Hello,

We hire out demolition robots of 2 to 4 tonnes and need a hydraulic chain cutter for their arms, to strip plaster, screed and soft masonry up to 25 MPa from walls and barrel vaults. Hand chiselling is slow and shakes the crews. Our works would build 40 a year.

Each pass must clear a strip at least 420 mm wide and leave no standing rib wider than 20 mm. However hard the operator pushes, a flat wall may lose no more than 12 mm a pass. The tool may be 600 mm wide overall, reach 1,000 mm at most from the arm's pin to the cut, and weigh up to 270 kg with everything that hangs on the pins.

The arm and its link take 35 mm pins, 220.5 mm apart, with a gap of 160 mm for their heads. The robot pushes with up to 10 kN. Its tool circuit gives 20 to 40 l/min at no more than 300 bar, 22 kW, through two lines with size 12 flat-face couplers to ISO 16028. There is no drain line. We want 140 rpm at about 35 l/min, 1,000 N m at stall and 7.7 kN at the cutting tips. When the emergency stop cuts the flow, the cutter must run down without harm.

It works in thick dust and grit, at any angle including overhead, in cuts of a few minutes with pauses. Crews must be able to change worn teeth on site with hand tools, and tension the chain without opening an oil line.

The build cost should stay under €16,000. We have a general fabrication and machine shop, and the usual foundries, forges, moulders, sheet-metal firms, gear cutters, platers, heat treaters, printing bureaus and hydraulics dealers within reach.

Regards,
Fleet engineering

The designer's answer:

### What the cut does to the arm

Torque and tip force fix the cutting radius: 1,000 N m / 7.7 kN = 130 mm. The hard case is one drum alone in the wall at stall, with full push. I take its resultant 180 mm off the middle: √(7.7² + 10²) = 12.6 kN.

About the arm's pin this gives 7.7 × 0.869 + 10 × 0.102 = 7.7 kN m. Over 220.5 mm that is 35 kN on the link's pin, and up to 35 + 12.6 = 48 kN on the arm's. The adapter's cheeks are centred 87.5 mm off the middle, so the nearer one takes (180 + 87.5) / 175 = 1.53 times that, about 73 kN; I count on 75.

### Power to a nose that cuts across its whole width

Two drums on one shaft need a support between them, and the chain has to cut in front of that support. The question is how torque gets there.

| Choice | Option | At the brief's limits | Result |
|---|---|---|---|
| Drive | Motor turns the chain at the rear; chain turns the drums | 1,000 N m / 77.7 mm = 12.9 kN through dry, dusty joints in every full cut | Loses on wear |
| Drive | A motor in each drum | Two of 119 cm³, oil lines led past the chain, and still a cross shaft to keep both sprockets in phase | Loses on cost |
| Drive | One motor at the side, gears inside the chain loop | Chain carries only its own picks' load | Chosen |
| Frame | Cast housing | Pattern cost spread over 40 a year | Loses on cost |
| Frame | Welded plates | No pattern | Chosen |

The 140 mm motor can't fit inside the chain, where the gear case is 121 mm high. It sits in a bay on one side, whose rim is 226 mm from the middle. The drum ends stand further out, so the bay adds no width.

### Gears between the chain's two runs

A 21-tooth pinion drives two idlers of 24 and an output gear of 25, all module 4 and 64 mm wide. The output gear is 108 mm over its tips and fits the case. The ratio 25/21 turns a 200 cm³ motor into 238 cm³ a drum turn. At 300 bar that is 1,136 N m in theory, so 1,000 N m allows 12% for losses.

Tooth force is 1,000 N m / 50 mm = 20 kN. I estimate 1,060 MPa on the pinion's flanks, and 1,060 × √1.75 = 1,400 MPa with a shock factor of 1.75; case-hardened teeth bear about 1,500. That is 7% in hand on an estimate, so it isn't shown; flanks and roots must be worked out to ISO 6336 before release. To save cost the flanks stay as hobbed and quenched, with 0.2 mm backlash allowance on each gear.

### A drum shaft that overhangs both ways

Taper rollers 32011 stand back to back, with load centres 118 mm apart. The nearer carries 12.6 × (180 + 59) / 118 = 25.5 kN from the cut, plus 11 kN from the gear. Its static rating is above 100 kN.

The shaft's weakest section is the 44 mm neck beside the drum's spline. With no help from the hub, bending gives 12.6 kN × 74 mm / 8,360 mm³ = 111 MPa. The drum bolt's pull adds 170 kN / 1,520 mm² = 112 MPa, and torsion is 60 MPa. Together that is about 250 MPa, against a yield of 650 MPa for tempered 42CrMo4. Fatigue at the neck's fillets, and full push on one disc, 263 mm out, remain to be worked out.

Each drum slides onto its spline and is held by one M20 bolt. Hard-iron face seals close the shaft against grit.

### No rib between chain and drums

The chain has 27 links of 48 mm pitch. Its 14 mm pins stick out into a ten-tooth sprocket on each drum. Corner holders lean 40° over the sprockets: the chain's last tip line runs 74.33 mm from the middle and the drum's first at 89.17 mm, a gap of 14.8 mm. Heels on the links stop each joint at about 3° of back bend, so a pick can't tip its link over.

A smooth 240 mm disc on each drum end runs on the wall inside the 260 mm pick circle, which leaves 10 mm of cut.

Beside an earlier cut one of these discs hangs over the cut floor. Alone, it would let that end sink up to 10 mm further and cut nearly 20 mm deep. So a floor disc of 260 mm, level with the pick tips, is screwed on there; as built, it sits on the end away from the motor. In the smaller disc's place it would catch the corner picks' collars after 21 mm of their 27 mm pull. It sits outside that disc instead, 258 mm from the middle, and the picks come no further out than 253 mm.

The return axle moves 32 mm. Dropping a link from a worn chain needs 48 / 2 = 24 mm. At full take-up the picks come to 2.5 mm from the mounting face, so the rear plate and the 50 mm spacer behind it have windows.

### Frame

Two 10 mm side plates are welded to a 20 mm rear plate. Through the motor hole and the screw holes above and below it, the nearer plate's share of the bending is at most 4.3 kN m / 70 cm³ = 61 MPa. Gear case, chain and drums form one head, which slides in from the front. Four pins place it, and twelve M12 screws clamp it through shims.

### Oil through two hoses

With no drain line, check valves in the motor pass its leakage to whichever line is low. A case valve opens at 20 bar, below the shaft seal's 25. A cartridge between the lines limits pressure to 300 bar and feeds the motor while the drums run down. Reversed flow also passes this cartridge, so the cutter runs one way only.

Steel pipes of 16 × 2.5 mm join port block and motor; their hoop stress is 30 × 13.5 / (2 × 2.5) = 81 MPa. The hoses end in one nipple and one socket, so they can't be swapped. There are no cables.

### Materials and processes at 40 a year

| Pieces | Material | Process | What it asks of the shape |
|---|---|---|---|
| Housing, adapter, drum plates | S355 | Laser, weld; bay wall also bent | Flat outlines |
| Gear case, lid | S355 | Milled from flame-cut blanks | Split in the middle plane |
| Gears, pinion | 16MnCr5 | Turn, hob, case-harden, grind the pinion's seats and the idlers' bores | Run-out beside the teeth |
| Shafts, pins, drum hubs, return wheels | 42CrMo4 | Turn; splines hobbed or broached, shafts' bearing seats ground | Plain steps |
| Sprocket rings | 42CrMo4 | Turn, mill pockets, harden | Open pockets |
| Chain links, 1,080 a year | 42CrMo4 | Investment casting, eyes reamed | Cored eyes |
| Pick holders, 2,840 a year | 42CrMo4 | Drop forging, bored | 5° draft |
| Depth and floor discs, wear rail | 450 HB plate | Laser; rail also bent | Constant thickness |
| Drum shells; neck and tension blocks | S355 | Saw from 177.8 mm tube and turn; saw from flat bar and drill | Stock sections |
| Spacer plate; adapter bosses | S355 | Flame-cut and drill; turn | Flat outline; round steps |
| Motor flange, hub caps, shaft sleeves, seal carriers | C45 | Turn | Round steps |
| Port block; pipes | S355; S235 | Saw and drill; bend | Straight drillings; one bend radius |
| Shims; thrust washers | DC01; phosphor bronze | Laser; turning | Simple rings and plates |

Motor, bearings, seals, valves, hoses, picks and screws are bought.

### Building and servicing it

The gear case is closed and shimmed on the bench. Return wheels, chain and drums follow, then oil and a leak test. The head goes into the housing, the adapter onto its back, and motor, pipes, port block, cover and hoses come last.

Crews put the floor disc on the end beside the earlier cut, take it off for a wall's first pass, and fit a second one for a strip between two cuts. The second disc, not in the model yet, comes with the tool, with three screws of 35 mm for it and three of 25 mm for an end without one; there the longer screws would meet the drum's shell before they clamp. The shorter ones must never hold a floor disc: they would grip by only 25 − 20.5 = 4.5 mm of thread. At each change the screws are wiped and set with fresh threadlocker.

On site a pick comes out when its clip is pulled. To tension the chain, the cover comes off, a key reaches the axle bolts past the pipes and a screw draws each side back. Changing a hose takes longer: the cover, the port block's screws and its spacer must come off first.

### Against the brief

- **Torque, tip force, speed:** 1,000 N m, 7.7 kN and 140 rpm by calculation; to be tested. Flow of 20 to 40 l/min gives about 80 to 160 rpm.
- **Supply:** met; 40 l/min at 300 bar is 20 kW, through two lines and the specified couplers. The return must stay below the case valve's 20 bar; its pressure has to be asked of the buyer.
- **Material to 25 MPa:** to be tested.
- **Push of 10 kN:** met in the side plates, 61 MPa against S355's 355. Not shown for the neck screws, the welds, or the adapter's cheeks and pins at 75 kN; these need sums before release.
- **Strip width:** met, 480 mm between the outer tips.
- **Ribs:** met, tip lines at most 14.8 mm apart. Between two passes, with the floor disc hard against the earlier cut's edge, at most 258 − 240 = 18 mm stays.
- **Depth:** met on a firm flat wall with both discs bearing, 10 mm. Not on soft plaster: sunk by the 2 mm left, the discs rest on 2 × 8 × 44 = 700 mm², and 10 kN puts up to 14 MPa on it. Made more than 2 mm wider, they would leave a rib over 20 mm beside an earlier cut. So each end without a floor disc must get a second 240 mm disc, 25 mm thick, outside the first, with longer screws: that brings 3.4 MPa at 595 mm overall width, to be tested on plaster. Met by calculation beside an earlier cut: the floor disc holds the drum axis 130 mm above a floor 10 mm deep, so 130 − 10 = 120 mm off the wall, just as the other disc does. How far it digs into a soft floor is to be tested. With a floor disc left off or on the wrong end, the cut can still reach 20 mm, a miss that stays open: the buyer must say whether crews can be relied on for this, or a fixed depth stop is needed. A wall that bulges across the tool is cut deeper in the middle; in a vault the drum axis should lie along the barrel.
- **Overall width:** met, 555 mm over the disc screws, and 565 mm with the second floor disc.
- **Reach:** met, 700 + 169 = 869 mm.
- **Mass:** 228 kg budgeted; the pieces may come nearer 247 kg, or 250 kg with the second floor disc. All are under 270, but the last two by less than a tenth, on an estimate; the masses must be summed with oil and weld metal, and the tool is to be weighed.
- **Pins and gap:** met, 35 mm pins, turned 0.3 mm under size to slide, at 220.5 mm with 160 mm between the cheeks.
- **Emergency stop:** the cartridge provides for run-down; to be tested.
- **Dust:** the gears are sealed, but the chain's pins run dry without bushes and will wear. Their life is unknown; a wear test must settle whether to add hardened bushes.
- **Any angle:** the gear case's vent may weep in some positions; whether the warm case reaches its 0.5 bar is to be worked out, and tested.
- **Duty:** there is no oil cooler, so heating over repeated cuts is to be calculated, then tested.
- **Site service:** met for picks. The chain is tensioned without opening an oil line, but on the motor's side the key and spanner have little room beside the return pipe and port block; to be tested, and the pipe rerouted if they don't fit.
- **Cost:** not costed; all pieces must be priced against the €16,000. One motor, welded plate and unground flanks serve it.

design.py (build123d, millimetres) builds the pieces and their assembly, and ends with product, the parts list, where each made piece names the folder of its shop programs. Its other words: bodies: what moves as one, the first standing still; joins: how the copies of a body hold; joints: a tree, each at 0 in the pose drawn; flexible: thin and springy; loops: pins that close a linkage; couples: gears, screws, belts and cables; cables: drawn only; order: each copy with the way it comes from, and how far; show: about six seconds of the product at work; stands: false if it is held, hung or bolted down; mounted: what a wall, door or bench holds; limp: a chain's hinge; part_of: the larger machine; yearly: how many are made in a year; spec: the ratings, loads, sizes and flows of such a product; drives: what moves each axis; tools: tool points with their payload. Part 1 of 3:

FILE: design.py
"""Hydraulic chain cutter, 22 kW: two pick drums and the pick chain that they drive, with adapter and hoses.

Places are given in the tool's frame: u along the tool from its mounting face, y across, w up.
"""
import math

from build123d import *


TILT, HEIGHT = 14, 869
TOOL = Location((0, 0, HEIGHT), (0, TILT, 0))
NEAR, FAR = SIDES = (-1, 1)
LEAD = 0.8  # lead-in chamfer of bores, spigots and shaft ends
SLIP, TIGHT, SEAL_GRIP = 0.04, 0.025, 0.35  # off a spigot; onto a bearing seat (m6, N7); onto a shaft seal (DIN 3760)
FACE_SEAL_GRIP = 0.1  # its rubber rings are drawn squeezed, in one with the iron ones
QUENCH_R, RELIEF_R = 0.8, 2  # inside corners of hardened pieces, and of the necks behind splines
CLEAR = {5: 5.5, 6: 6.6, 8: 9, 10: 11, 12: 13.5, 16: 17.5}  # ISO 273 clearance holes
PITCH_OF = {5: 0.8, 8: 1.25, 10: 1.5, 12: 1.75, 16: 2, 20: 2.5}
SINK = {5: 11.4, 10: 22.6}  # countersinks for ISO 10642 heads
CAP_BORE = 18  # counterbore for an ISO 4762 M10 head

# Half widths, from the middle plane outward
ROOM_Y, CASE_Y, SPROCKET_Y, NECK_Y = 35, 72, 74, 88
NECK_T, SIDE_T, BAY_DEPTH = 12, 10, 115
FRAME_SHIM_T = 1  # the head slides in with this play, and a shim chosen from 0.5 to 1.5 fills it
NECK_OUT = NECK_Y + NECK_T
FRAME_IN = NECK_OUT + FRAME_SHIM_T
FRAME_OUT = FRAME_IN + SIDE_T
DRUM_END_Y = 250

# Gear train: 200 cm3 x 25 / 21 = 238 cm3 a drum turn, so 140 rpm on 35 l/min, and 1,000 N m when it stalls at 300 bar
# The stall's 20 kN give 1,060 MPa on the pinion's flanks, and 1,400 with a shock factor of 1.75; case-hardened teeth bear 1,500 for good
MODULE, FACE, PRESSURE_ANGLE = 4, 64, 25
BACKLASH = 0.2
PINION_TEETH, IDLER_TEETH, OUTPUT_TEETH = 21, 24, 25
DRUM_U, TIP_R = 570, 130
FRONT_IDLER_U = DRUM_U - MODULE * (OUTPUT_TEETH + IDLER_TEETH) / 2
REAR_IDLER_U = FRONT_IDLER_U - MODULE * IDLER_TEETH
MOTOR_U = REAR_IDLER_U - MODULE * (IDLER_TEETH + PINION_TEETH) / 2
IDLERS_U = (FRONT_IDLER_U, REAR_IDLER_U)
GEAR_SPLINE, DRUM_SPLINE, MOTOR_SPLINE = (2, 31), (2, 25), (1, 32)  # module and teeth
SPLINE_ANGLE, SPLINE_PLAY, MOTOR_SPLINE_L = 25, 0.08, 22
DRUM_BEARING, PINION_BEARING = (55, 90, 23), (35, 62, 18)  # ISO 355 taper rollers 32011 and 32007
DRUM_SHOULDER, PINION_SHOULDER, SPACER_D, CAGE_ROOM = 82, 55, 63, 4  # their abutments Da and da, and the room Ca for the cages
IDLER_BEARING, WHEEL_BEARING = (35, 62, 36), (30, 55, 34)  # double-row rollers NNCF 5007 and sealed NNF 5006
FACE_SEAL, SHAFT_SEAL = (80, 100, 10), (35, 52, 7)  # bore, seat, width

# Gear case, split in the middle plane
CASE_REAR, NOSE_R, CASE_CORNER = 233, 60.5, 4
RAMP_U, RAMP, RAMP_R, RAMP_L = 262, 15, 16, 24  # the wear rail's ends slope away from the chain
SHIM_T = 0.5  # chosen from 0.2 to 0.9 at assembly, to set the pinion's end play
LID_CORD, LID_LAND, LID_GROOVE_W, LID_GROOVE_DEPTH = 1.5, 1.5, 2, 1.15
TIP_ROOM, WAIST_R, PIN_SEAT = 1.5, 6, 20
LID_SCREWS, LID_SINK, LID_TAP = [(u, s * w) for u, w in ((245, 42), (424, 48), (328, 48), (520, 48)) for s in SIDES], 11, 32
LID_BUSHES = LID_SCREWS[4:]
NECK_BUSH, DRIVE_PIN = (13.5, 21, 12), (6, 10, 24)  # ISO 8752 spring pins, which take the joints' shear: bore, outside, length
LID_BUSH = (13, 16, 18)  # ISO 13337: the light series, whose bore lets the lid screw through
FLANGE_PCD, MOTOR_PCD = 82, 120
BLOCK_U, BLOCK_SIZE = 379, (60, 120)
BLOCK_HOLES = [(a * 15, b * 44) for a in SIDES for b in SIDES]
NECK_SCREWS = [(BLOCK_U + u, w) for u, w in BLOCK_HOLES]
RAIL_W, RAIL_T, RAIL_SCREWS_U, RAIL_SCREWS_Y = 110, 4, (306, 540), 44
CASE_TAP_DEPTH = {5: 11, 10: 24, 12: 24}
FLANGE_NECK, FLANGE_T, MOTOR_SPIGOT, MOTOR_SPIGOT_L = 100, 11, 56, 8
WELL_R, WELL_W, WELL_ARC, WELL_DEPTH = 37, 22, 240, 25  # an oil well in each wall, round the front idler's seat
# The level plug is also the filler, with the tool level; the drain is the room's lowest point, with the nose up
PLUG_D, PLUG_PITCH, PLUG_L, PLUG_TAP, PLUG_R, PLUG_ANGLES = 12, 1.5, 12, 15, 42, (45, 180)
VENT_D, VENT_PITCH, VENT_L, VENT_ANGLE = 10, 1, 8, 100
CORD, GROOVE_W, GROOVE_DEPTH, GROOVE_AT = 2, 2.8, 1.6, 2.6  # O-ring grooves to ISO 3601-2

# Housing: outlines are corners (u, w, radius)
REAR_T, REAR_W = 20, (-135, 200)
MOUNT_HOLES = [(s * y, w) for s in SIDES for y in (20, 60) for w in (-110, 170)]
REAR_WINDOW, WINDOW_W = (174, 230), 30  # the picks pass into it as the chain is taken up
BAY_REAR, WALL_T, SEAM_W, SEAM_GAP = -40, 5, -62, 1
BAY = [(BAY_REAR, -124, 16), (307, -135, 60), (372, -2, 55), (322, 124, 16), (BAY_REAR, 265, 90)]
SIDE_PLATE = [(0, -183, 48), (100, -183, 36), (108, -143, 14), (404, -114, 16), (410, 118, 32), (322, 130, 0), (60, 232, 70), (0, 212, 0)]
EYE_ARC, EYE_SLOT_W = [(28, -153), (56, -161), (84, -153)], 18
SIGHT_AT, SIGHT_D = (371, 38), 10
NECK_PLATE = [(104, -45, 20), (128, -116, 20), (330, -116, 20), (404, -110, 0), (556, -87, 0), (556, 60, 0), (410, 90, 10), (385, 120, 15), (330, 120, 0),
              (128, 116, 20), (104, 45, 20)]
PICK_ROOM, HORN_R, SHIM_FRONT = TIP_R + 4, 4, 402  # the neck plates end just outside the picks' circle
NECK_PINS, NECK_PIN_D, NECK_PIN_SEAT, NECK_PIN_HOLE, NECK_PIN_L, CUT_PLAY = [(367, 99), (367, -74)], 20, 16, 20.5, 36, 0.3
FRAME_SCREWS = [(u, s * 98) for u in (142, 216, 290) for s in SIDES]  # they clamp the head between the side plates
MOTOR_HOLE = 144  # clear of the motor and its flange
COVER_T, COVER_SUNK, COVER_GAP, TONGUE_W, TONGUE_AT = 4, 6, 2, 30, 50
COVER_Y = FRAME_OUT + BAY_DEPTH - COVER_SUNK - COVER_T
LUG_W, LUG_T, LUG_REACH, LUG_ALONG, LUG_ANGLE = 26, 12, 25, 48, 124
CLIP_WIRE, CLIP_HOLE, WASHER_T = 4, 4.5, {10: 2, 12: 2.5, 16: 3, 20: 3}

# Chain: pins on a 48 mm pitch, whose ends lie in two ten-tooth sprockets
LINKS, PITCH, TEETH, CLOSING_LINK = 27, 48, 10, 2
PITCH_R = PITCH / 2 / math.sin(math.pi / TEETH)
RETURN_U, LINK_BEND = 162.5, (-3, 45)
PIN_D, PIN_BORE, PIN_L, CROSS_PIN_D = 14, 14.25, 170, 4
EYE_R, EYE_W, EYE_GAP, LINK_W, DECK_T = 12, 12, 0.5, 145, 10
HEEL_GAP = 0.6  # it closes when a joint is bent back by 3 degrees
EYE_Y, BARREL_W, DECK_END = (LINK_W - EYE_W) / 2, LINK_W - 2 * (EYE_W + EYE_GAP), PITCH / 2 - EYE_R - HEEL_GAP
SPROCKET_D, SPROCKET_T, SPROCKET_BORE, SPROCKET_PCD, POCKET_R, FLANK = 180, 13, 112, 138, 7.3, 30
SPROCKET_SPIGOT, SPROCKET_SPIGOT_L = 122, 3
PIN_WAY_D = 18  # in side plates and neck plates: the closing pin is driven in and out here

# Return wheels and tensioner
WHEEL_Y, TREAD_D, FLANGE_D, TREAD_W, FLANGE_CONE, WHEEL_W, WHEEL_LIP = 38, 131, 139, 35.5, 4, 42, 3
CIRCLIP_D, CIRCLIP_T, LIP_BORE = 58, 2, 49  # DIN 472 groove for a 55 bore
AXLE_D, AXLE_COLLAR, AXLE_SLOT, AXLE_TAP = WHEEL_BEARING[0], 38, 30.5, 34
SLACKEN, TAKE_UP = 2, 30  # the axle's travel: the pins' play takes 4, and with 24 more a worn chain is shortened by a link
TENSIONER, TENSIONER_T, DRAW_Z, DRAW_DEPTH = (-64, 36, 40), 25, 13, 49  # rear, front, height
DRAW_LUG_U, DRAW_LUG = 45, (50, 30)

# Picks, to the maker's 15 / 29 / 26 / 14; they meet the work at 48 degrees
PICK_TIP, PICK_HEAD, PICK_SHOULDER, PICK_SHANK, PICK_SHANK_L = 15, 29, 26, 14, 27
HOLDER_R, HOLDER_L, HOLDER_BORE, HOLDER_DRAFT, HOLDER_TOE = 14, 22, 14.3, 5, 16
RAKE, LEAN, TIP_AHEAD, TIP_HIGH, SEAT_AHEAD = 40, 40, 18, 42.7, 1.5
E_CLIP = (10, 20, 1.2)  # DIN 6799: groove, outside, thickness
CLIP_BEHIND = HOLDER_L + 0.3 + E_CLIP[2]
# Seats (y, lean), set in the welding jig. No two tip lines are more than a carbide's 15 apart: the chain's last runs at y = 74, the drums' first at 89
CHAIN_LEFT = [(38.5, FAR), (-12, 0), (26, FAR), (-25, 0), (14, FAR), (-38, 0)]
CHAIN_LACING = [(0, 0), *CHAIN_LEFT, *((-y, -lean) for y, lean in CHAIN_LEFT[::-1])]
DRUM_LACING = [(y, -1) for y in (125, 133, 141)] + [(113 + 7 * k, 0) for k in range(16)] + [(y, 1) for y in (193, 204, 204)]
LACING_STEP, LACING_START = 132, 42  # three helices

# Drums
SHELL_D, SHELL_T, SHELL_Y, END_T, HUB_D, WEB_T = 172, 7, 93, 15, 72, 14
SHAFT_Y, HUB_RING_Y, PILOT_Y, SPLINE_Y, END_TAP = 180, 85, 106, 124, 44
DISC_D, DISC_T, DISC_PCD, EAR_R = 240, 8, 172, 15
FLOOR_DISC_D, FLOOR_DISC_T = 2 * TIP_R, 10  # it sits outside the depth disc, where the corner picks still come out past it
DISC_FACE_Y = {NEAR: DRUM_END_Y + DISC_T, FAR: DRUM_END_Y + DISC_T + FLOOR_DISC_T}
CAP_D, CAP_T, DISH_D, DISH_FLOOR = 132, 16, 100, 8
CAP_PILOT, CAP_PILOT_L, CAP_HOLE = 58, 20, 21  # the pilot carries the drum bolt's pull across the hub's bore; the hole is ISO 273 fine

# Hydraulics: ports G1/2 to ISO 228
PORT_D, PORT_PITCH, PORT_DEPTH, PASSAGE, FITTING_THREAD, FITTING_L = 20.955, 1.814, 17, 12, 14, 69
HOSE_Y, HOSES_W = -170, (60, -16)
PORT_BLOCK, PORT_BLOCK_W, PORT_SCREWS_W, PORT_TAP = (70, 40, 120), 24, (12, 32), 13  # u, y, w
PORT_SPACER, PORT_SPACER_T = (40, 40), 15  # without it the block can be drawn back off the pipes
VALVE_D, VALVE_PITCH, VALVE_THREAD = 22.225, 1.814, 10  # SAE-10 two-way cavity, 7/8-14 UNF: its nose is on pressure, its side on return
VALVE_SPOT, VALVE_CAVITY = (34, 2), [(VALVE_D, 13), (20.4, 24.2), (15.88, 33.3)]  # diameter and depth of the spot face, and under it of thread, chamber and reamed seat
VALVE_TAPERS = [(23.9, 15), (16.8, 20)]  # mouth and angle of the O-ring's recess (ISO 11926-1), and of the lead-in for the nose's seal
PIPE_D, PIPE_WALL, PIPE_R, PIPE_BENDS, PIPE_STOP, PIPE_NUT = 16, 2.5, 40, (30, 15), 20, 33  # ISO 8434-1 size 16 S
MOTOR_D, CAM_RING_L, MOTOR_L, DISTRIBUTOR_D, PORT_PAD, MOTOR_PORT_Z, MOTOR_PORTS_W = 140, 50, 106, 102, 38, 84, (20, -20)
DRAIN_D, DRAIN_PITCH, DRAIN_DEPTH, DRAIN_THREAD, DRAIN_PAD = 13.157, 1.337, 14, 11, 46  # the motor's case port, G1/4
# The hoses are compact ones to ISO 18752, DN 12 and 350 bar, which bend to a radius of 90
HOSE_LOOPS = (
    [(-126, 58), (-176, 41), (-216, 2), (-237, -57), (-232, -122), (-203, -197), (-145, -291), (-69, -418), (-5, -555), (21, -684), (-2, -806),
     (-73, -887), (-166, -922), (-248, -912)],
    [(-118, -20), (-150, -34), (-197, -75), (-233, -133), (-250, -213), (-259, -321), (-283, -444), (-340, -553), (-420, -631), (-502, -663), (-589, -641), (-649, -592)],
)
HOSE_SLOPES, BARE_HOSE = (23, 39), [(-495, -749), (-564, -664), (-649, -587)]  # a screwed union joins a bare length to the pressure hose
HOSE_ENDS_Y = (-215, -125)
HOSE_D, TAIL_D, TAIL_L, GUARD_T, GUARD_W, GUARD_PITCH = 21, 22, 18, 1.6, 17, 20
CRIMP_L = 28  # of the bare hose in its ferrules

# Adapter
SPACER_T, SPACER_W, ADAPTER_T, ADAPTER_W, ADAPTER_WIDTH = 50, (-195, 224), 20, (-161, 200), 210
SPACER_WINDOW = (156, 230)
CHEEK_U, CHEEK_Y, CHEEK_T = -SPACER_T - ADAPTER_T, 80, 15
CHEEK = [(CHEEK_U, -153, 0), (CHEEK_U, 191, 0), (-254, 199, 90), (-325, 150, 60), (-335, 92, 60), (-325, 58, 5), (-312, 60, 5), (-315, 90, 12),
         (-277, 101, 14), (-235, 52, 20), (-240, 20, 40), (-212, -53, 30), (-222, -152, 52)]
CHEEK_WINDOW = [(-90, -2, 10), (-90, 136, 10), (-146, 136, 10), (-116, -2, 10)]
CARRIER_PINS, CARRIER_PIN_D, BOSS_D, BOSS_SEAT, BOSS_T = [(-169, -102), (-222, 112)], 35, 66, 50, 10
LOCK_BOSS_T, LOCK_FLATS, LOCK_Z = 28, 60, 31  # the far bosses are longer: a cross bolt keeps each pin in, and from turning


def ring_of(diameter, count, start=0):
    """Points evenly spaced on a circle."""
    turns = [math.radians(start + 360 * k / count) for k in range(count)]
    return [(diameter / 2 * math.cos(a), diameter / 2 * math.sin(a)) for a in turns]


def shifted(points, u):
    return [(x + u, y) for x, y in points]


def length_of(steps):
    return sum(length for _, length in steps)


def tip_d(module, teeth):
    return module * (teeth + 2)


def spline_bore(module, teeth):
    return module * (teeth - 2)


def grooved(bore, length, groove_at=GROOVE_AT, play=SLIP):
    """The steps of a spigot with an O-ring groove."""
    return [(bore - play, groove_at), (bore - 2 * GROOVE_DEPTH, GROOVE_W), (bore - play, length - groove_at - GROOVE_W)]


def seat_of(pin):
    """Radius and depth of the hole for one half of a spring pin."""
    return pin[1] / 2, pin[2] / 2 + 0.3


def valve_tapers():
    """Radii at foot and mouth, length, and depth under the spot face."""
    (thread, _), (_, chamber), (seat, _) = VALVE_CAVITY
    return [(foot / 2, mouth / 2, (mouth - foot) / 2 / math.tan(math.radians(angle)), depth)
            for (mouth, angle), foot, depth in zip(VALVE_TAPERS, (thread, seat), (0, chamber))]


def at_angle(u, radius, angle):
    return shifted(ring_of(2 * radius, 1, angle), u)[0]


# Hole patterns and depths
FLANGE_HOLES, MOTOR_HOLES = ring_of(FLANGE_PCD, 6, 30), ring_of(MOTOR_PCD, 6)
SPROCKET_HOLES, SPROCKET_PIN_AT, DISC_HOLES = ring_of(SPROCKET_PCD, 5), (-SPROCKET_PCD / 2, 0), ring_of(DISC_PCD, 3, 20)
HOSE_HOLE, TONGUE_SLOT = 33, (TONGUE_W + 4, COVER_T + 2)
NECK_BORE, BLOCK_GRIP = 20, 15
NECK_CLIP_Z = FRAME_OUT - NECK_Y + WASHER_T[20] + CLIP_HOLE / 2
AXLE_WAY_AT = (RETURN_U + (SLACKEN - TAKE_UP) / 2, 0)
CROSS_DRILLING, VALVE_Z = PORT_BLOCK[2] / 2 - PORT_BLOCK_W + HOSES_W[0], VALVE_SPOT[1] - PORT_BLOCK[2] / 2
GEARS = [(MOTOR_U, PINION_TEETH), (REAR_IDLER_U, IDLER_TEETH), (FRONT_IDLER_U, IDLER_TEETH), (DRUM_U, OUTPUT_TEETH)]
CASE_WALL = CASE_Y - ROOM_Y
FLANGE_SCREWS, FLANGE_PIN_AT = shifted(FLANGE_HOLES, MOTOR_U), (FLANGE_PCD / 2, 0)
PLUGS_AT, VENT_AT = [at_angle(MOTOR_U, PLUG_R, angle) for angle in PLUG_ANGLES], at_angle(FRONT_IDLER_U, WELL_R, VENT_ANGLE)
PORT_BLOCK_U = BAY_REAR + WALL_T + PORT_SPACER_T
RAIL_HOLES = [(u, s) for u in RAIL_SCREWS_U for s in SIDES]
RAIL_START = RAMP_U + RAMP_R * math.tan(math.radians(RAMP / 2))

# Turned pieces: steps (diameter, length) along the outside, then along the bore
NECK_PIN = [(NECK_PIN_SEAT + 2 * TIGHT, NECK_T), (NECK_PIN_D, NECK_PIN_L - NECK_T)]
HUB_CAP = ([(CAP_PILOT - 0.2, CAP_PILOT_L), (CAP_D, CAP_T)], [(CAP_HOLE, CAP_PILOT_L + DISH_FLOOR), (DISH_D, CAP_T - DISH_FLOOR)])
PIN_BOSS, LOCK_BOSS = (([(BOSS_SEAT - CUT_PLAY, CHEEK_T), (BOSS_D, collar)], [(CARRIER_PIN_D, CHEEK_T + collar)]) for collar in (BOSS_T, LOCK_BOSS_T))
BOSS_Y, LOCK_Y = CHEEK_Y + CHEEK_T + BOSS_T, CHEEK_Y + LOCK_Z
CARRIER_PIN_HEAD = 8
CROSS_BOLT_Z = CARRIER_PIN_HEAD + BOSS_Y + LOCK_Y
CARRIER_PIN = [(48, CARRIER_PIN_HEAD), (CARRIER_PIN_D - CUT_PLAY, BOSS_Y + LOCK_Y + 16)]

# Turned pieces of the drive
# The drum bearings stand back to back, with their load centres 118 apart; the spacers between cones and shaft are faced at assembly to set the end play
DRUM_CUP_Y, PINION_CUP_Y = ROOM_Y + CAGE_ROOM, ROOM_Y + PINION_BEARING[2]
DRUM_CONE_Y = DRUM_CUP_Y + DRUM_BEARING[2]
SEAL_FACE_Y = (CASE_Y + SPROCKET_Y) / 2
SEAL_SEAT = FACE_SEAL[2] - (SEAL_FACE_Y - CASE_Y)
DRUM_BORES = [(FACE_SEAL[1], SEAL_SEAT), (DRUM_BEARING[1], CASE_Y - DRUM_CUP_Y), (DRUM_SHOULDER, CASE_WALL)]  # and their depths from the outer face
WEB_Y = SPROCKET_Y + SPROCKET_T
HUB_Y = WEB_Y + SPROCKET_SPIGOT_L
BEARING_SPACER = ([(SPACER_D, CAGE_ROOM)], [(DRUM_BEARING[0] + 0.1, CAGE_ROOM)])
SLEEVE_L = SPROCKET_Y + SEAL_SEAT - DRUM_CONE_Y
SHAFT_SLEEVE = ([(68, SLEEVE_L)], [(DRUM_BEARING[0] + 0.1, SLEEVE_L)])
SEAL_CARRIER = ([(SPROCKET_BORE - 2, HUB_Y - SPROCKET_Y)], [(FACE_SEAL[1], SEAL_SEAT), (DRUM_BEARING[0], HUB_Y - SPROCKET_Y - SEAL_SEAT)])
SEAL_LIP, FLANGE_RING_AT = (37, 3), 4.2  # the motor's case pressure pushes the shaft seal onto the lip
SEAL_Y, FLANGE_SCREW_Y = PINION_CUP_Y + CAGE_ROOM + SEAL_LIP[1], NECK_OUT - 10
SEAL_END_Y = SEAL_Y + SHAFT_SEAL[2] + 1
MOTOR_FLANGE = ([*grooved(PINION_BEARING[1], CASE_Y + SHIM_T - PINION_CUP_Y, FLANGE_RING_AT), (FLANGE_NECK, NECK_OUT - FLANGE_T - CASE_Y - SHIM_T), (MOTOR_D, FLANGE_T)],
                [(PINION_SHOULDER, CAGE_ROOM), SEAL_LIP, (SHAFT_SEAL[1], SEAL_END_Y - SEAL_Y), (MOTOR_SPIGOT, NECK_OUT - SEAL_END_Y)])
COLLAR = ROOM_Y - FACE / 2
PINION_SHAFT = [(PINION_BEARING[0] + TIGHT, PINION_BEARING[2]), (44, COLLAR), (tip_d(MODULE, PINION_TEETH), FACE), (44, COLLAR),
                (PINION_BEARING[0] + TIGHT, SEAL_END_Y - ROOM_Y), (29, NECK_OUT - SEAL_END_Y - MOTOR_SPLINE_L), (tip_d(*MOTOR_SPLINE), MOTOR_SPLINE_L)]
IDLER_GEAR = ([(tip_d(MODULE, IDLER_TEETH), FACE)], [(IDLER_BEARING[1] - TIGHT, FACE)])
END_PLAY = 0.2
OUTPUT_GEAR = ([(76, COLLAR - END_PLAY), (tip_d(MODULE, OUTPUT_TEETH), FACE), (76, COLLAR - END_PLAY)], [(spline_bore(*GEAR_SPLINE), 2 * (ROOM_Y - END_PLAY))])
IDLER_PIN = [(IDLER_BEARING[0] - 0.02, 2 * (ROOM_Y + PIN_SEAT - END_PLAY))]
THRUST_L = ROOM_Y - (IDLER_BEARING[2] + END_PLAY) / 2
THRUST_WASHER = ([(70, COLLAR - END_PLAY), (42, THRUST_L - COLLAR + END_PLAY)], [(IDLER_BEARING[0] + 0.1, THRUST_L)])
SHAFT_END = [(DRUM_BEARING[0] + TIGHT, DRUM_CONE_Y - ROOM_Y), *grooved(DRUM_BEARING[0], PILOT_Y - DRUM_CONE_Y, HUB_RING_Y - DRUM_CONE_Y, 0.06),
             (44, SPLINE_Y - PILOT_Y), (tip_d(*DRUM_SPLINE), SHAFT_Y - SPLINE_Y)]
DRUM_SHAFT = [*SHAFT_END[::-1], (tip_d(*GEAR_SPLINE), 2 * ROOM_Y), *SHAFT_END]
SHAFT_SPLINES = [(DRUM_SPLINE, 0), (GEAR_SPLINE, len(SHAFT_END)), (DRUM_SPLINE, len(DRUM_SHAFT) - 1)]  # and the step that carries each
DRUM_HUB = ([(HUB_D, DRUM_END_Y - HUB_Y)], [(DRUM_BEARING[0], SPLINE_Y - HUB_Y), (spline_bore(*DRUM_SPLINE), SHAFT_Y - SPLINE_Y), (CAP_PILOT, DRUM_END_Y - SHAFT_Y)])
SHELL_L = DRUM_END_Y - END_T - SHELL_Y
SPROCKET_RING = ([(SPROCKET_D, SPROCKET_T), (SPROCKET_SPIGOT - 0.25, SPROCKET_SPIGOT_L - END_PLAY)], [(SPROCKET_BORE, SPROCKET_T + SPROCKET_SPIGOT_L - END_PLAY)])
CHAIN_PIN, CROSS_PIN_Z = [(PIN_D, PIN_L)], PIN_L / 2 - EYE_Y
WHEEL_SEAT, WHEEL_HOLES, WHEEL_HOLE_D = WHEEL_BEARING[2], ring_of(95, 10), 24
WHEEL_RIM = [(TREAD_D / 2 - LEAD, 0), (TREAD_D / 2, LEAD), (TREAD_D / 2, TREAD_W), (FLANGE_D / 2, TREAD_W + FLANGE_CONE), (FLANGE_D / 2, WHEEL_W - LEAD), (FLANGE_D / 2 - LEAD, WHEEL_W)]
WHEEL_BORE = [(LIP_BORE, WHEEL_LIP), (WHEEL_BEARING[1] - TIGHT, WHEEL_SEAT), (CIRCLIP_D, CIRCLIP_T + 0.15),
              (WHEEL_BEARING[1] - TIGHT, WHEEL_W - WHEEL_LIP - WHEEL_SEAT - CIRCLIP_T - 0.15)]
WHEEL_BEARING_Y = WHEEL_Y + WHEEL_LIP
AXLE_END = (AXLE_D - 0.05, NECK_OUT - 0.5 - WHEEL_BEARING_Y)
RETURN_AXLE = [AXLE_END, (AXLE_COLLAR, 2 * WHEEL_BEARING_Y), AXLE_END]
OUTER_SLEEVE_L = NECK_Y - WHEEL_BEARING_Y - WHEEL_SEAT
OUTER_SLEEVE = ([(AXLE_COLLAR, OUTER_SLEEVE_L - 6), (48, 6)], [(AXLE_D + 0.2, OUTER_SLEEVE_L)])

# Bought parts
UP, DOWN = (Align.CENTER, Align.CENTER, Align.MIN), (Align.CENTER, Align.CENTER, Align.MAX)
HEAD_D = {8: 13, 10: 16, 12: 18, 16: 24, 20: 30}  # also a hexagon's width across flats
HEX_HEAD_H = {10: 6.4, 12: 7.5, 16: 10, 20: 12.5}
ROTOR_D, ROTOR_Z, ROTOR_L, ROTOR_HUB = 92, 6, 38, (47, 29)
HOSE_UNION = [(TAIL_D, TAIL_L), (26, 34), (TAIL_D, 26), (26, 34)]


# Sketches that several pieces share


def outline(corners):
    """A polygon of corners (x, y, radius)."""
    with BuildSketch(mode=Mode.PRIVATE) as sketch:
        with BuildLine():
            Polyline([c[:2] for c in corners], close=True)
        make_face()
        for x, y, radius in corners:
            if radius:
                fillet(sketch.vertices().sort_by_distance((x, y, 0))[0], radius)
    face = sketch.face()
    return face if face.normal_at().Z > 0 else -face


def contour(steps, bore=False):
    """Points (radius, z) along steps (diameter, length), with a lead-in on each open corner; grooves keep square edges."""
    way = -1 if bore else 1
    high = [-math.inf, *(way * d / 2 for d, _ in steps), -math.inf]
    groove = [False, *(high[k - 1] > high[k] < high[k + 1] for k in range(1, len(high) - 1)), False]
    points, z = [], 0
    for k, (d, length) in enumerate(steps, 1):
        for other, at, inward in ((k - 1, z, 1), (k + 1, z + length, -1)):
            if d and high[k] - high[other] > LEAD and not groove[other]:
                points += [(d / 2 - way * LEAD, at), (d / 2, at + inward * LEAD)][::inward]
            else:
                points.append((d / 2, at))
        z += length
    return points


def half_section(outside, inside=None):
    """What is revolved about Z to give a turned piece."""
    points = contour(outside) + contour(inside or [(0, length_of(outside))], bore=True)[::-1]
    return meridian(points)


def inside_corners(piece, steps, shoulders):
    """The inside edges of a turned piece at the start of these steps."""
    rings = [(min(steps[k - 1][0], steps[k][0]) / 2, length_of(steps[:k])) for k in shoulders]
    return [e for e in piece.edges().filter_by(GeomType.CIRCLE) if any(math.dist((e.radius, e.arc_center.Z), ring) < 0.01 for ring in rings)]


def meridian(points):
    return Face(Wire.make_polygon([(r, 0, z) for r, z in points]))


def flank(module, teeth, angle, thinner, radii):
    """Radius and half angle of an involute tooth at each of the radii."""
    pitch_r, pressure = module * teeth / 2, math.radians(angle)
    half = (math.pi * module / 2 - thinner) / 2 / pitch_r + math.tan(pressure) - pressure
    rolls = [math.acos(min(1, pitch_r * math.cos(pressure) / r)) for r in radii]
    return [(r, half - math.tan(a) + a) for r, a in zip(radii, rolls)]


def polar(radius, angle):
    return Vector(radius * math.cos(angle), radius * math.sin(angle))


def gear_outline(teeth):
    """Involute teeth with the root fillets that a hob leaves; the first stands on +X."""
    pitch_r, tip, nose, step = MODULE * teeth / 2, tip_d(MODULE, teeth) / 2, 0.2 * MODULE, 2 * math.pi / teeth
    root, deep = pitch_r - 1.25 * MODULE, 1.25 * MODULE - nose
    land = math.pi * MODULE / 4 + BACKLASH / 2 - deep * math.tan(math.radians(PRESSURE_ANGLE)) - nose / math.cos(math.radians(PRESSURE_ANGLE))
    foot = []
    for angle in map(math.radians, (0, 15, 30, 42, 52, 59, 90 - PRESSURE_ANGLE)):
        rolled = deep * math.tan(angle)
        at = Vector(pitch_r - deep, rolled) + polar(nose, math.pi - angle)
        foot.append((at.length, step / 2 - math.atan2(at.Y, at.X) + (rolled - land) / pitch_r))
    side = flank(MODULE, teeth, PRESSURE_ANGLE, BACKLASH, [foot[-1][0] + (tip - foot[-1][0]) * (k / 5) ** 1.5 for k in range(6)])
    foot[-1] = side[0]
    edges = []
    for k in range(teeth):
        for middle, (r, half) in ((k * step, side[-1]), ((k + 0.5) * step, (root, step / 2 - foot[0][1]))):
            edges.append(Edge.make_three_point_arc(*(polar(r, middle + a) for a in (-half, 0, half))))
        edges += [Edge.make_spline([polar(r, k * step + s * a) for r, a in curve]) for curve in (foot, side) for s in SIDES]
    return Face(Wire(edges))


def spline_points(module, teeth, hub=False):
    """Corners of an involute spline: the shaft's with its flank play, or the hub's with its tip room."""
    pitch_r = module * teeth / 2
    radii = [pitch_r + module * f for f in ((-1.1, 0, 1.15) if hub else (-1.25, 0, 1))]
    side = flank(module, teeth, SPLINE_ANGLE, 0 if hub else SPLINE_PLAY, radii)
    tooth = [(r, -a) for r, a in side] + side[::-1]
    return [polar(r, 2 * math.pi * k / teeth + a) for k in range(teeth) for r, a in tooth]


def spline_outline(spline, z, hub=False):
    return Pos(0, 0, z) * Face(Wire.make_polygon(spline_points(*spline, hub)))


def level(z, up=1):
    """The plane at z, looking out of a top face (1) or a bottom face (-1)."""
    return Plane((0, 0, z), (1, 0, 0), (0, 0, up))


def seat_hole(d, depth):
    """Cuts a flat-bottomed seat with its lead-in, at the places that are open."""
    Hole(d / 2, depth)
    Cone(d / 2, d / 2 + LEAD, LEAD, align=DOWN, mode=Mode.SUBTRACT)


def bay_outline(inset):
    """The motor bay's outline, drawn in by inset."""
    rim = outline(BAY)
    return Face(rim.outer_wire().offset_2d(-inset)) if inset else rim


def on_bay(side, along, inset=0):
    """A place on a flat of the bay's wall, measured from the corner before it: x runs along the wall and y inward."""
    a, b = Vector(BAY[side][:2]), Vector(BAY[(side + 1) % len(BAY)][:2])
    return Location(a, (0, 0, math.degrees(math.atan2((b - a).Y, (b - a).X)))) * Pos(along % (b - a).length, inset)


def cover_lug_places():
    """One lug stands on the bay's floor wall, the other in its crown."""
    crown = outline(BAY).edges().filter_by(GeomType.CIRCLE).sort_by(SortBy.RADIUS)[-1]
    chord = math.sqrt((crown.radius - WALL_T) ** 2 - (LUG_W / 2) ** 2)
    return [on_bay(0, LUG_ALONG, WALL_T + LUG_REACH), Location(crown.arc_center, (0, 0, LUG_ANGLE + 90)) * Pos(0, LUG_REACH - chord)]


COVER_LUGS = cover_lug_places()
TONGUE = on_bay(1, -TONGUE_AT)


# Housing

def window(size):
    with BuildSketch(mode=Mode.PRIVATE) as sketch:
        with Locations((0, WINDOW_W)):
            RectangleRounded(*size, 15)
    return sketch.sketch


def head_openings(slot_w):
    """What side plates, shims and neck plates leave open: the motor's hole, the return axle's travel and the pin way"""
    with BuildSketch(mode=Mode.PRIVATE) as sketch:
        with Locations((MOTOR_U, 0)):
            Circle(MOTOR_HOLE / 2)
        with Locations(AXLE_WAY_AT):
            SlotCenterToCenter(SLACKEN + TAKE_UP, slot_w)
        with Locations((RETURN_U, PITCH_R)):
            Circle(PIN_WAY_D / 2)
    return sketch.sketch


def make_rear_plate():
    with BuildPart() as plate:
        with BuildSketch():
            with Locations((0, sum(REAR_W) / 2)):
                Rectangle(2 * FRAME_IN, REAR_W[1] - REAR_W[0])
            add(window(REAR_WINDOW), mode=Mode.SUBTRACT)
        extrude(amount=REAR_T)
        with Locations(*MOUNT_HOLES):
            Hole(16 / 2)
    return plate.part


def make_side_plate():
    with BuildPart() as plate:
        with BuildSketch():
            add(outline(SIDE_PLATE))
            SlotArc(Edge.make_three_point_arc(*EYE_ARC), EYE_SLOT_W, mode=Mode.SUBTRACT)  # lashing eye
            add(head_openings(CLEAR[16]), mode=Mode.SUBTRACT)
        extrude(amount=SIDE_T)
        with Locations(*NECK_PINS):
            Hole(NECK_PIN_HOLE / 2)
        with Locations(SIGHT_AT):
            Hole(SIGHT_D / 2)
        with Locations(*FRAME_SCREWS):
            Hole(CLEAR[12] / 2)
    return plate.part


def make_bay_wall():
    with BuildPart() as wall:
        with BuildSketch():
            add(bay_outline(0))
            add(bay_outline(WALL_T), mode=Mode.SUBTRACT)
            with Locations((BAY_REAR, SEAM_W)):  # root gap of the butt weld
                Rectangle(4 * WALL_T, SEAM_GAP, mode=Mode.SUBTRACT)
        extrude(amount=BAY_DEPTH)
        with Locations(Plane((BAY_REAR, 0, -HOSE_Y - FRAME_OUT), (0, 1, 0), (-1, 0, 0))):
            with Locations(*[(w, 0) for w in HOSES_W]):
                Hole(HOSE_HOLE / 2, WALL_T)
            with Locations(*[(w, 0) for w in PORT_SCREWS_W]):
                Hole(CLEAR[8] / 2, WALL_T)
        with Locations(TONGUE * Pos(0, WALL_T / 2, COVER_Y - FRAME_OUT + COVER_T / 2)):
            Box(TONGUE_SLOT[0], 2 * WALL_T, TONGUE_SLOT[1], mode=Mode.SUBTRACT)
    return wall.part


def make_cover():
    with BuildPart() as cover:
        with BuildSketch():
            add(bay_outline(WALL_T + COVER_GAP))
            with Locations(TONGUE * Pos(0, WALL_T)):  # hooks into the wall's slot
                RectangleRounded(TONGUE_W, 2 * WALL_T + 4, 3)
        extrude(amount=COVER_T)
        with Locations(*COVER_LUGS):
            Hole(CLEAR[12] / 2)
    return cover.part


def make_cover_lug():
    with BuildPart() as lug:
        half = LUG_W / 2
        extrude(outline([(-half, -LUG_REACH, 0), (half, -LUG_REACH, 0), (half, half, 10), (-half, half, 10)]), LUG_T)
        Hole(12 / 2)
    return lug.part


def make_neck_plate():
    with BuildPart() as plate:
        with BuildSketch() as sketch:
            add(outline(NECK_PLATE))
            with Locations((DRUM_U, 0)):
                Circle(PICK_ROOM, mode=Mode.SUBTRACT)
            fillet([v for v in sketch.vertices() if abs(math.hypot(v.X - DRUM_U, v.Y) - PICK_ROOM) < 0.01 and abs(v.Y) > 1], HORN_R)
            add(head_openings(AXLE_SLOT), mode=Mode.SUBTRACT)
        extrude(amount=NECK_T)
        with Locations(*NECK_PINS):
            Hole(NECK_PIN_SEAT / 2)
        with Locations(*FRAME_SCREWS):
            Hole(12 / 2)
        with Locations(*NECK_SCREWS):  # the screws' heads pass
            Hole(NECK_BORE / 2)
    return plate.part


def make_frame_shim():
    with BuildPart() as shim:
        with BuildSketch():
            add(outline(NECK_PLATE))
            split(bisect_by=Plane.YZ.offset(SHIM_FRONT), keep=Keep.BOTTOM)
            add(head_openings(AXLE_SLOT), mode=Mode.SUBTRACT)
        extrude(amount=FRAME_SHIM_T)
        with Locations(*NECK_PINS):
            Hole(NECK_PIN_D / 2 + 1)
        with Locations(*FRAME_SCREWS, SIGHT_AT):
            Hole(CLEAR[12] / 2)
    return shim.part


def make_neck_block():
    with BuildPart() as block:  # screwed to the gear case; plugs through its counterbores locate it on the neck plate for welding
        with BuildSketch():
            Rectangle(*BLOCK_SIZE)
        extrude(amount=NECK_Y - CASE_Y)
        with Locations(level(NECK_Y - CASE_Y)), Locations(*BLOCK_HOLES):
            CounterBoreHole(CLEAR[12] / 2, NECK_BORE / 2, NECK_Y - CASE_Y - BLOCK_GRIP)
        with Locations(level(0, -1)), Locations(*BLOCK_HOLES):
            Hole(*seat_of(NECK_BUSH))
    return block.part


def make_neck_pin():
    with BuildPart() as pin:  # driven into the neck plate up to its shoulder, it places the head before the screws clamp it
        revolve(half_section(NECK_PIN), Axis.Z)
        with Locations(Plane.YZ * Pos(0, NECK_CLIP_Z)):
            Hole(CLIP_HOLE / 2)
    return pin.part


def make_port_block():
    """Pressure and return run straight through; the valve cartridge shuts the drilling between them"""
    length, _, high = PORT_BLOCK
    with BuildPart() as block:
        Box(*PORT_BLOCK)
        for s in SIDES:
            with Locations(Plane((s * length / 2, 0, -PORT_BLOCK_W), (0, 0, 1), (s, 0, 0))):
                with Locations(*[(w, 0) for w in HOSES_W]):
                    CounterBoreHole(PASSAGE / 2, PORT_D / 2, PORT_DEPTH)
                if s < 0:
                    with Locations(*[(w, 0) for w in PORT_SCREWS_W]):
                        Hole(8 / 2, PORT_TAP)
        with Locations(level(-high / 2, -1)):
            for d, depth in (VALVE_SPOT, (PASSAGE, CROSS_DRILLING)):
                Hole(d / 2, depth)
        with Locations(level(VALVE_Z, -1)):
            for d, depth in VALVE_CAVITY:
                Hole(d / 2, depth)
            for *cone, depth in valve_tapers():
                with Locations((0, 0, -depth)):
                    Cone(*cone, align=DOWN, mode=Mode.SUBTRACT)
    return block.part


def make_port_spacer():
    with BuildPart() as spacer:
        with BuildSketch():
            with Locations((0, sum(PORT_SCREWS_W) / 2)):
                RectangleRounded(*PORT_SPACER, 3)
        extrude(amount=PORT_SPACER_T)
        with Locations(*[(0, w) for w in PORT_SCREWS_W]):
            Hole(CLEAR[8] / 2)
    return spacer.part


def pipe_step(k):
    """From the stop in the block's fitting to that in the motor's, for the pressure line (0) or the return (1)."""
    return Vector(MOTOR_U - PORT_PAD - PORT_BLOCK_U - PORT_BLOCK[0] - 2 * PIPE_STOP, -NECK_OUT - MOTOR_PORT_Z - HOSE_Y, MOTOR_PORTS_W[k] - HOSES_W[k])


def pipe_straights(k):
    """The length of each end, and of the slanted run between the two bends."""
    step, angle = pipe_step(k), math.radians(PIPE_BENDS[k])
    slant = (math.hypot(step.Y, step.Z) - 2 * PIPE_R * (1 - math.cos(angle))) / math.sin(angle)
    return (step.X - slant * math.cos(angle)) / 2 - PIPE_R * math.sin(angle), slant


def pipe(k):
    """A steel pipe along X, offset toward Y"""
    end, slant = pipe_straights(k)
    with BuildPart() as tube:
        with BuildLine():
            run = Line((0, 0), (end, 0))
            for turn, length in ((PIPE_BENDS[k], slant), (-PIPE_BENDS[k], end)):
                arc = JernArc(run @ 1, run % 1, PIPE_R, turn)
                run = Line(arc @ 1, arc @ 1 + (arc % 1) * length)
        with BuildSketch(Plane.YZ):
            Circle(PIPE_D / 2)
            Circle(PIPE_D / 2 - PIPE_WALL, mode=Mode.SUBTRACT)
        sweep()
    return tube.part


def make_pressure_pipe():
    return pipe(0)


def make_return_pipe():
    return pipe(1)


# Gear case and gears

def case_outline():
    rear_h = NOSE_R - (RAMP_U - CASE_REAR) * math.tan(math.radians(RAMP))
    side = [(CASE_REAR, rear_h, CASE_CORNER), (RAMP_U, NOSE_R, RAMP_R), (DRUM_U, NOSE_R, 0)]
    with BuildSketch(mode=Mode.PRIVATE) as sketch:
        add(outline([(u, -w, r) for u, w, r in side] + side[::-1]))
        with Locations((DRUM_U, 0)):
            Circle(NOSE_R)
    return sketch.face()


def oil_well():
    with BuildSketch(mode=Mode.PRIVATE) as sketch:
        SlotArc(Edge.make_three_point_arc(*(at_angle(FRONT_IDLER_U, WELL_R, 180 + k * WELL_ARC / 2) for k in (-1, 0, 1))), WELL_W)
    return sketch.face()


def gear_room(grown=0):
    with BuildSketch(mode=Mode.PRIVATE) as sketch:
        for u, teeth in GEARS:
            with Locations((u, 0)):
                Circle(tip_d(MODULE, teeth) / 2 + TIP_ROOM + grown)
        fillet([v for v in sketch.vertices() if abs(v.Y) > 1], WAIST_R - grown)
    return sketch.face()


def case_half():
    """What case and lid share: half the gear room, and a wall with its oil well, bearing seats and tapped holes; its outer face is z = 0."""
    with BuildPart(mode=Mode.PRIVATE) as half:
        extrude(case_outline(), CASE_Y, (0, 0, 1))
        extrude(Pos(0, 0, CASE_WALL) * gear_room(), ROOM_Y, (0, 0, 1), mode=Mode.SUBTRACT)
        extrude(Pos(0, 0, CASE_WALL) * oil_well(), WELL_DEPTH, (0, 0, -1), mode=Mode.SUBTRACT)
        for (d, depth), mouth in zip(DRUM_BORES[:2], (0, SEAL_SEAT)):
            with Locations(level(mouth, -1)), Locations((DRUM_U, 0)):
                seat_hole(d, depth - mouth)
        with Locations((DRUM_U, 0)):
            Hole(DRUM_SHOULDER / 2)
        for u, d, depth in (*((u, IDLER_BEARING[0], PIN_SEAT) for u in IDLERS_U), (MOTOR_U, *PINION_BEARING[1:])):
            with Locations((u, 0, CASE_WALL)):
                seat_hole(d, depth)
        with Locations(*NECK_SCREWS):
            Hole(12 / 2, CASE_TAP_DEPTH[12])
            Hole(*seat_of(NECK_BUSH))
        with Locations(*[Plane((u, s * NOSE_R, CASE_Y - RAIL_SCREWS_Y), z_dir=(0, s, 0)) for u, s in RAIL_HOLES]):
            Hole(5 / 2, CASE_TAP_DEPTH[5])
        with Locations(level(CASE_Y)), Locations(*LID_BUSHES):
            Hole(*seat_of(LID_BUSH))
    return half.part


def make_gear_case():
    with BuildPart() as case:
        add(case_half())
        with Locations(level(0, -1)):
            with Locations((MOTOR_U, 0)):
                seat_hole(PINION_BEARING[1], CASE_WALL)
            with Locations(*FLANGE_SCREWS):
                Hole(10 / 2, CASE_TAP_DEPTH[10])
            with Locations(*shifted([FLANGE_PIN_AT], MOTOR_U)):
                Hole(*seat_of(DRIVE_PIN))
        with Locations(level(CASE_Y)), Locations(*LID_SCREWS):
            Hole(10 / 2, LID_TAP)
        with BuildSketch(level(CASE_Y)):
            add(gear_room(LID_LAND + LID_GROOVE_W))
            add(gear_room(LID_LAND), mode=Mode.SUBTRACT)
        extrude(amount=-LID_GROOVE_DEPTH, mode=Mode.SUBTRACT)
    return case.part


def make_gear_case_lid():
    with BuildPart() as lid:
        add(case_half())
        with Locations((MOTOR_U, 0, CASE_WALL)):
            Hole(PINION_SHOULDER / 2, PINION_BEARING[2] + CAGE_ROOM)
        with Locations(level(0, -1)), Locations(*LID_SCREWS):
            CounterBoreHole(CLEAR[10] / 2, CAP_BORE / 2, LID_SINK)
        with Locations(*PLUGS_AT):
            Hole(PLUG_D / 2, PLUG_TAP)
            Hole((PLUG_D - PLUG_PITCH) / 2, CASE_WALL)
        with Locations(VENT_AT):
            Hole(VENT_D / 2, CASE_WALL - WELL_DEPTH)
    return lid.part


def make_bearing_spacer():
    with BuildPart() as spacer:
        revolve(half_section(*BEARING_SPACER), Axis.Z)
    return spacer.part


def make_flange_shim():
    with BuildPart() as shim:
        with BuildSketch():
            Circle(FLANGE_NECK / 2)
        extrude(amount=SHIM_T)
        Hole(PINION_BEARING[1] / 2 + CUT_PLAY)
        with Locations(*FLANGE_HOLES, FLANGE_PIN_AT):
            Hole(CLEAR[10] / 2)
    return shim.part


def make_wear_rail():
    """One strip carries both runs of the chain and shields the case's nose; the links meet it on its sloping ends."""
    with BuildPart() as rail:
        with BuildSketch():
            with BuildLine():
                ends = []
                for out in (0, RAIL_T):
                    r = NOSE_R + out
                    ThreePointArc((DRUM_U, -r), (DRUM_U + r, 0), (DRUM_U, r))
                    for s in SIDES:
                        leg = Line((DRUM_U, s * r), (RAIL_START, s * r))
                        knee = JernArc(leg @ 1, leg % 1, RAMP_R + out, s * RAMP)
                        ends.append(Line(knee @ 1, knee @ 1 + (knee % 1) * RAMP_L) @ 1)
                for inner, outer in zip(ends, ends[2:]):
                    Line(inner, outer)
            make_face()
        extrude(amount=RAIL_W / 2, both=True)
        with Locations(*[Plane((u, s * (NOSE_R + RAIL_T), z * RAIL_SCREWS_Y), z_dir=(0, s, 0)) for u, s in RAIL_HOLES for z in SIDES]):
            CounterSinkHole(CLEAR[5] / 2, SINK[5] / 2, RAIL_T, 90)
    return rail.part


def make_seal_carrier():
    with BuildPart() as carrier:  # turns with the shaft, and stays on it when a drum is changed
        revolve(half_section(*SEAL_CARRIER), Axis.Z)
    return carrier.part


def make_motor_flange():
    with BuildPart() as flange:
        revolve(half_section(*MOTOR_FLANGE), Axis.Z)
        with Locations(level(NECK_OUT - PINION_CUP_Y)):
            with Locations(*FLANGE_HOLES):
                CounterBoreHole(CLEAR[10] / 2, (CAP_BORE - 1) / 2, NECK_OUT - FLANGE_SCREW_Y)
            with Locations(*MOTOR_HOLES):
                Hole(10 / 2)
            with Locations(FLANGE_PIN_AT):  # takes the motor's reaction torque
                Hole(DRIVE_PIN[1] / 2)
    return flange.part


def make_pinion_shaft():
    with BuildPart() as shaft:
        revolve(half_section(PINION_SHAFT), Axis.Z)
        fillet(inside_corners(shaft, PINION_SHAFT, (1, 2, 3, 4)), QUENCH_R)
        fillet(inside_corners(shaft, PINION_SHAFT, [5]), RELIEF_R)
        for teeth, step in ((gear_outline(PINION_TEETH), 2), (spline_outline(MOTOR_SPLINE, 0), 6)):
            extrude(tooth_gaps(teeth, length_of(PINION_SHAFT[:step])), PINION_SHAFT[step][1], (0, 0, 1), mode=Mode.SUBTRACT)
    return shaft.part


def tooth_gaps(teeth, z):
    """All that lies outside the teeth."""
    return Pos(0, 0, z) * Face(Wire.make_circle(NOSE_R), [teeth.outer_wire()])


def make_idler_gear():
    with BuildPart() as gear:
        revolve(half_section(*IDLER_GEAR), Axis.Z)
        extrude(tooth_gaps(gear_outline(IDLER_TEETH), 0), FACE, (0, 0, 1), mode=Mode.SUBTRACT)
    return gear.part


def make_output_gear():
    with BuildPart() as gear:
        revolve(half_section(*OUTPUT_GEAR), Axis.Z)
        fillet(inside_corners(gear, OUTPUT_GEAR[0], (1, 2)), QUENCH_R)
        extrude(tooth_gaps(gear_outline(OUTPUT_TEETH), 0), 2 * ROOM_Y, (0, 0, 1), mode=Mode.SUBTRACT)
        extrude(spline_outline(GEAR_SPLINE, 0, hub=True), 2 * ROOM_Y, (0, 0, 1), mode=Mode.SUBTRACT)
    return gear.part


def make_idler_pin():
    with BuildPart() as pin:
        revolve(half_section(IDLER_PIN), Axis.Z)
    return pin.part


def make_thrust_washer():
    with BuildPart() as washer:
        revolve(half_section(*THRUST_WASHER), Axis.Z)
    return washer.part


def make_drum_shaft():
    with BuildPart() as shaft:
        revolve(half_section(DRUM_SHAFT), Axis.Z)
        fillet(inside_corners(shaft, DRUM_SHAFT, (2, len(DRUM_SHAFT) - 2)), RELIEF_R)
        for spline, step in SHAFT_SPLINES:
            extrude(tooth_gaps(spline_outline(spline, 0), length_of(DRUM_SHAFT[:step])), DRUM_SHAFT[step][1], (0, 0, 1), mode=Mode.SUBTRACT)
        with Locations(level(0, -1), level(2 * SHAFT_Y)):
            Hole(20 / 2, END_TAP)
    return shaft.part


def make_shaft_sleeve():
    with BuildPart() as sleeve:
        revolve(half_section(*SHAFT_SLEEVE), Axis.Z)
    return sleeve.part


# Drums


def make_drum_hub():
    with BuildPart() as hub:
        revolve(half_section(*DRUM_HUB), Axis.Z)
        extrude(spline_outline(DRUM_SPLINE, 0, hub=True), DRUM_END_Y, (0, 0, 1), mode=Mode.SUBTRACT)
    return hub.part


def web_outline():
    with BuildSketch(mode=Mode.PRIVATE) as sketch:
        Circle((SHELL_D - CUT_PLAY) / 2 - SHELL_T)
        Circle((HUB_D + CUT_PLAY) / 2, mode=Mode.SUBTRACT)
    return sketch.face()

def make_drum_web():
    with BuildPart() as web:  # the sprocket's seat is cut when the drum has been welded, and its holes are clocked on the hub's spline
        extrude(web_outline(), WEB_T, (0, 0, 1))
        with Locations(level(0, -1)):
            seat_hole(SPROCKET_SPIGOT, SPROCKET_SPIGOT_L)
        with Locations(*SPROCKET_HOLES):
            Hole(10 / 2)
        with Locations(SPROCKET_PIN_AT):
            Hole(DRIVE_PIN[1] / 2)
    return web.part


def make_drum_shell():
    with BuildPart() as shell:
        with BuildSketch():
            Circle(SHELL_D / 2)
            Circle(SHELL_D / 2 - SHELL_T, mode=Mode.SUBTRACT)
        extrude(amount=SHELL_L)
    return shell.part


def make_drum_end_plate():
    with BuildPart() as plate:
        with BuildSketch() as sketch:
            Circle(SHELL_D / 2)
            with Locations(*DISC_HOLES):
                Circle(EAR_R)
            fillet([v for v in sketch.vertices() if abs(math.hypot(v.X, v.Y) - SHELL_D / 2) < 0.01], 8)
        extrude(amount=END_T)
        Hole((HUB_D + CUT_PLAY) / 2)
        with Locations(*DISC_HOLES):
            Hole(12 / 2)
    return plate.part


def drum_disc(d, thickness):
    with BuildPart() as disc:
        with BuildSketch():
            Circle(d / 2)
        extrude(amount=thickness)
        Hole((CAP_D + CUT_PLAY) / 2)
        with Locations(*DISC_HOLES):
            Hole(CLEAR[12] / 2)
    return disc.part


def make_depth_disc():
    """Runs on the wall and holds the cut to 10 mm."""
    return drum_disc(DISC_D, DISC_T)


def make_floor_disc():
    """Runs on the floor of an earlier cut, level with the picks' tips; it fits either drum end."""
    return drum_disc(FLOOR_DISC_D, FLOOR_DISC_T)


def make_hub_cap():
    with BuildPart() as cap:
        revolve(half_section(*HUB_CAP), Axis.Z)
    return cap.part


def make_sprocket_ring():
    apex = PITCH_R - POCKET_R / math.sin(math.radians(FLANK))
    rim = SPROCKET_D / 2
    mouth = (rim - apex) * math.tan(math.radians(FLANK))
    with BuildPart() as ring:  # its teeth pass under the corner holders
        revolve(half_section(*SPROCKET_RING), Axis.Z)
        with BuildSketch():
            pocket = outline([(apex, 0, POCKET_R), (rim, -mouth, 0), (rim, mouth, 0)])
            with PolarLocations(0, TEETH, 180 / TEETH):
                add(pocket)
        extrude(amount=SPROCKET_T, mode=Mode.SUBTRACT)
        with Locations(level(0, -1)), Locations(*SPROCKET_HOLES):
            CounterSinkHole(CLEAR[10] / 2, SINK[10] / 2, counter_sink_angle=90)
        with Locations(SPROCKET_PIN_AT):
            Hole(DRIVE_PIN[1] / 2)
    return ring.part


def holder_pose(lean):
    """From a holder's seat (x the way of cutting, z outward) to the middle of its face (z toward the pick's tip)."""
    high = TIP_HIGH / math.cos(math.radians(lean * LEAN))
    return Rot(-lean * LEAN, 0, 0) * Pos(TIP_AHEAD, 0, high) * Rot(0, 90 - RAKE, 0) * Pos(0, 0, -PICK_HEAD)


def holder_section(z):
    """Round over the bore, with a foot that runs down to the seat."""
    r = HOLDER_R + z * math.tan(math.radians(HOLDER_DRAFT))
    with BuildSketch(Plane.XY.offset(z), mode=Mode.PRIVATE) as sketch:
        Circle(r)
        Rectangle(4 * HOLDER_R, 2 * r, align=(Align.MIN, Align.CENTER))
    return sketch.sketch.face()


def toe_plane(lean):
    """A corner holder's foot is cut short here, to leave room for the bead."""
    seat = Plane(holder_pose(lean).inverse())
    return Plane(seat.origin + seat.x_dir * HOLDER_TOE, z_dir=-seat.x_dir)


def holder_blank(lean, stock=0):
    with BuildPart(mode=Mode.PRIVATE) as blank:
        loft([holder_section(stock), holder_section(-HOLDER_L)], ruled=True)
        split(bisect_by=Plane(holder_pose(lean).inverse()))
        if lean:
            split(bisect_by=toe_plane(lean))
    return blank.part


def holder(lean):
    with BuildPart() as block:
        add(holder_blank(lean))
        CounterSinkHole(HOLDER_BORE / 2, HOLDER_BORE / 2 + LEAD, counter_sink_angle=90)
    return block.part


def make_pick_holder():
    return holder(0)


def make_left_corner_holder():
    return holder(FAR)


def make_right_corner_holder():
    return holder(NEAR)


# Chain and tensioner

def link_blank():
    """A deck on one long barrel, with two eyes behind that hold the pin. Their square heels bear on the following link, so that a pick can't tip its link back."""
    front, rear, deck = PITCH / 2, -PITCH / 2, EYE_R
    with BuildPart(mode=Mode.PRIVATE) as link:
        with BuildSketch(Plane.XZ):
            with Locations((front, 0)):
                Circle(EYE_R)
            add(outline([(0, deck, 0), (0, deck - DECK_T, 0), (front - 0.96 * EYE_R, -0.28 * EYE_R, 0), (front, 0, 0), (front, deck, 0)]))
        extrude(amount=BARREL_W / 2, both=True)
        with BuildSketch(*[Plane.XZ.offset(s * EYE_Y) for s in SIDES]):
            with Locations((rear, 0)):
                Circle(EYE_R)
            add(outline([(rear - EYE_R, deck, 0), (rear - EYE_R, 0, 0), (rear + 0.6 * EYE_R, -0.8 * EYE_R, 0), (0, deck - DECK_T, 0), (0, deck, 0)]))
        extrude(amount=EYE_W / 2, both=True)
        with Locations((0, 0, deck)):
            Box(2 * DECK_END, LINK_W, DECK_T, align=DOWN)
    return link.part


def make_chain_link():
    with BuildPart() as link:
        add(link_blank())
        with Locations(Plane.XZ), GridLocations(PITCH, 0, 2, 1):
            Hole(PIN_BORE / 2)
        with Locations((-PITCH / 2, EYE_Y)):
            Hole(CROSS_PIN_D / 2)
    return link.part


def make_chain_pin():
    with BuildPart() as pin:
        revolve(half_section(CHAIN_PIN), Axis.Z)
        with Locations(Plane.XZ * Pos(0, CROSS_PIN_Z)):
            Hole(CROSS_PIN_D / 2)
    return pin.part


def make_return_wheel():
    with BuildPart() as wheel:
        revolve(meridian(WHEEL_RIM + contour(WHEEL_BORE, bore=True)[::-1]), Axis.Z)  # the coned flange draws the chain back to the middle
        with Locations(*WHEEL_HOLES):  # let the dust through
            Hole(WHEEL_HOLE_D / 2)
    return wheel.part


def make_return_axle():
    with BuildPart() as axle:
        revolve(half_section(RETURN_AXLE), Axis.Z)
        with Locations(level(0, -1), level(length_of(RETURN_AXLE))):
            Hole(16 / 2, AXLE_TAP)
    return axle.part


def make_outer_sleeve():
    with BuildPart() as sleeve:
        revolve(half_section(*OUTER_SLEEVE), Axis.Z)
    return sleeve.part


def make_tension_block():
    """The draw screw pulls it back, and the axle bolt then clamps it with the axle to side plate and neck plate."""
    rear, front, high = TENSIONER
    with BuildPart() as block:
        with BuildSketch():
            with Locations(((rear + front) / 2, 0)):
                Rectangle(front - rear, high)
        extrude(amount=TENSIONER_T)
        Hole(CLEAR[16] / 2)
        with Locations(Plane((rear, 0, DRAW_Z), z_dir=(-1, 0, 0))):
            Hole(12 / 2, DRAW_DEPTH)
    return block.part
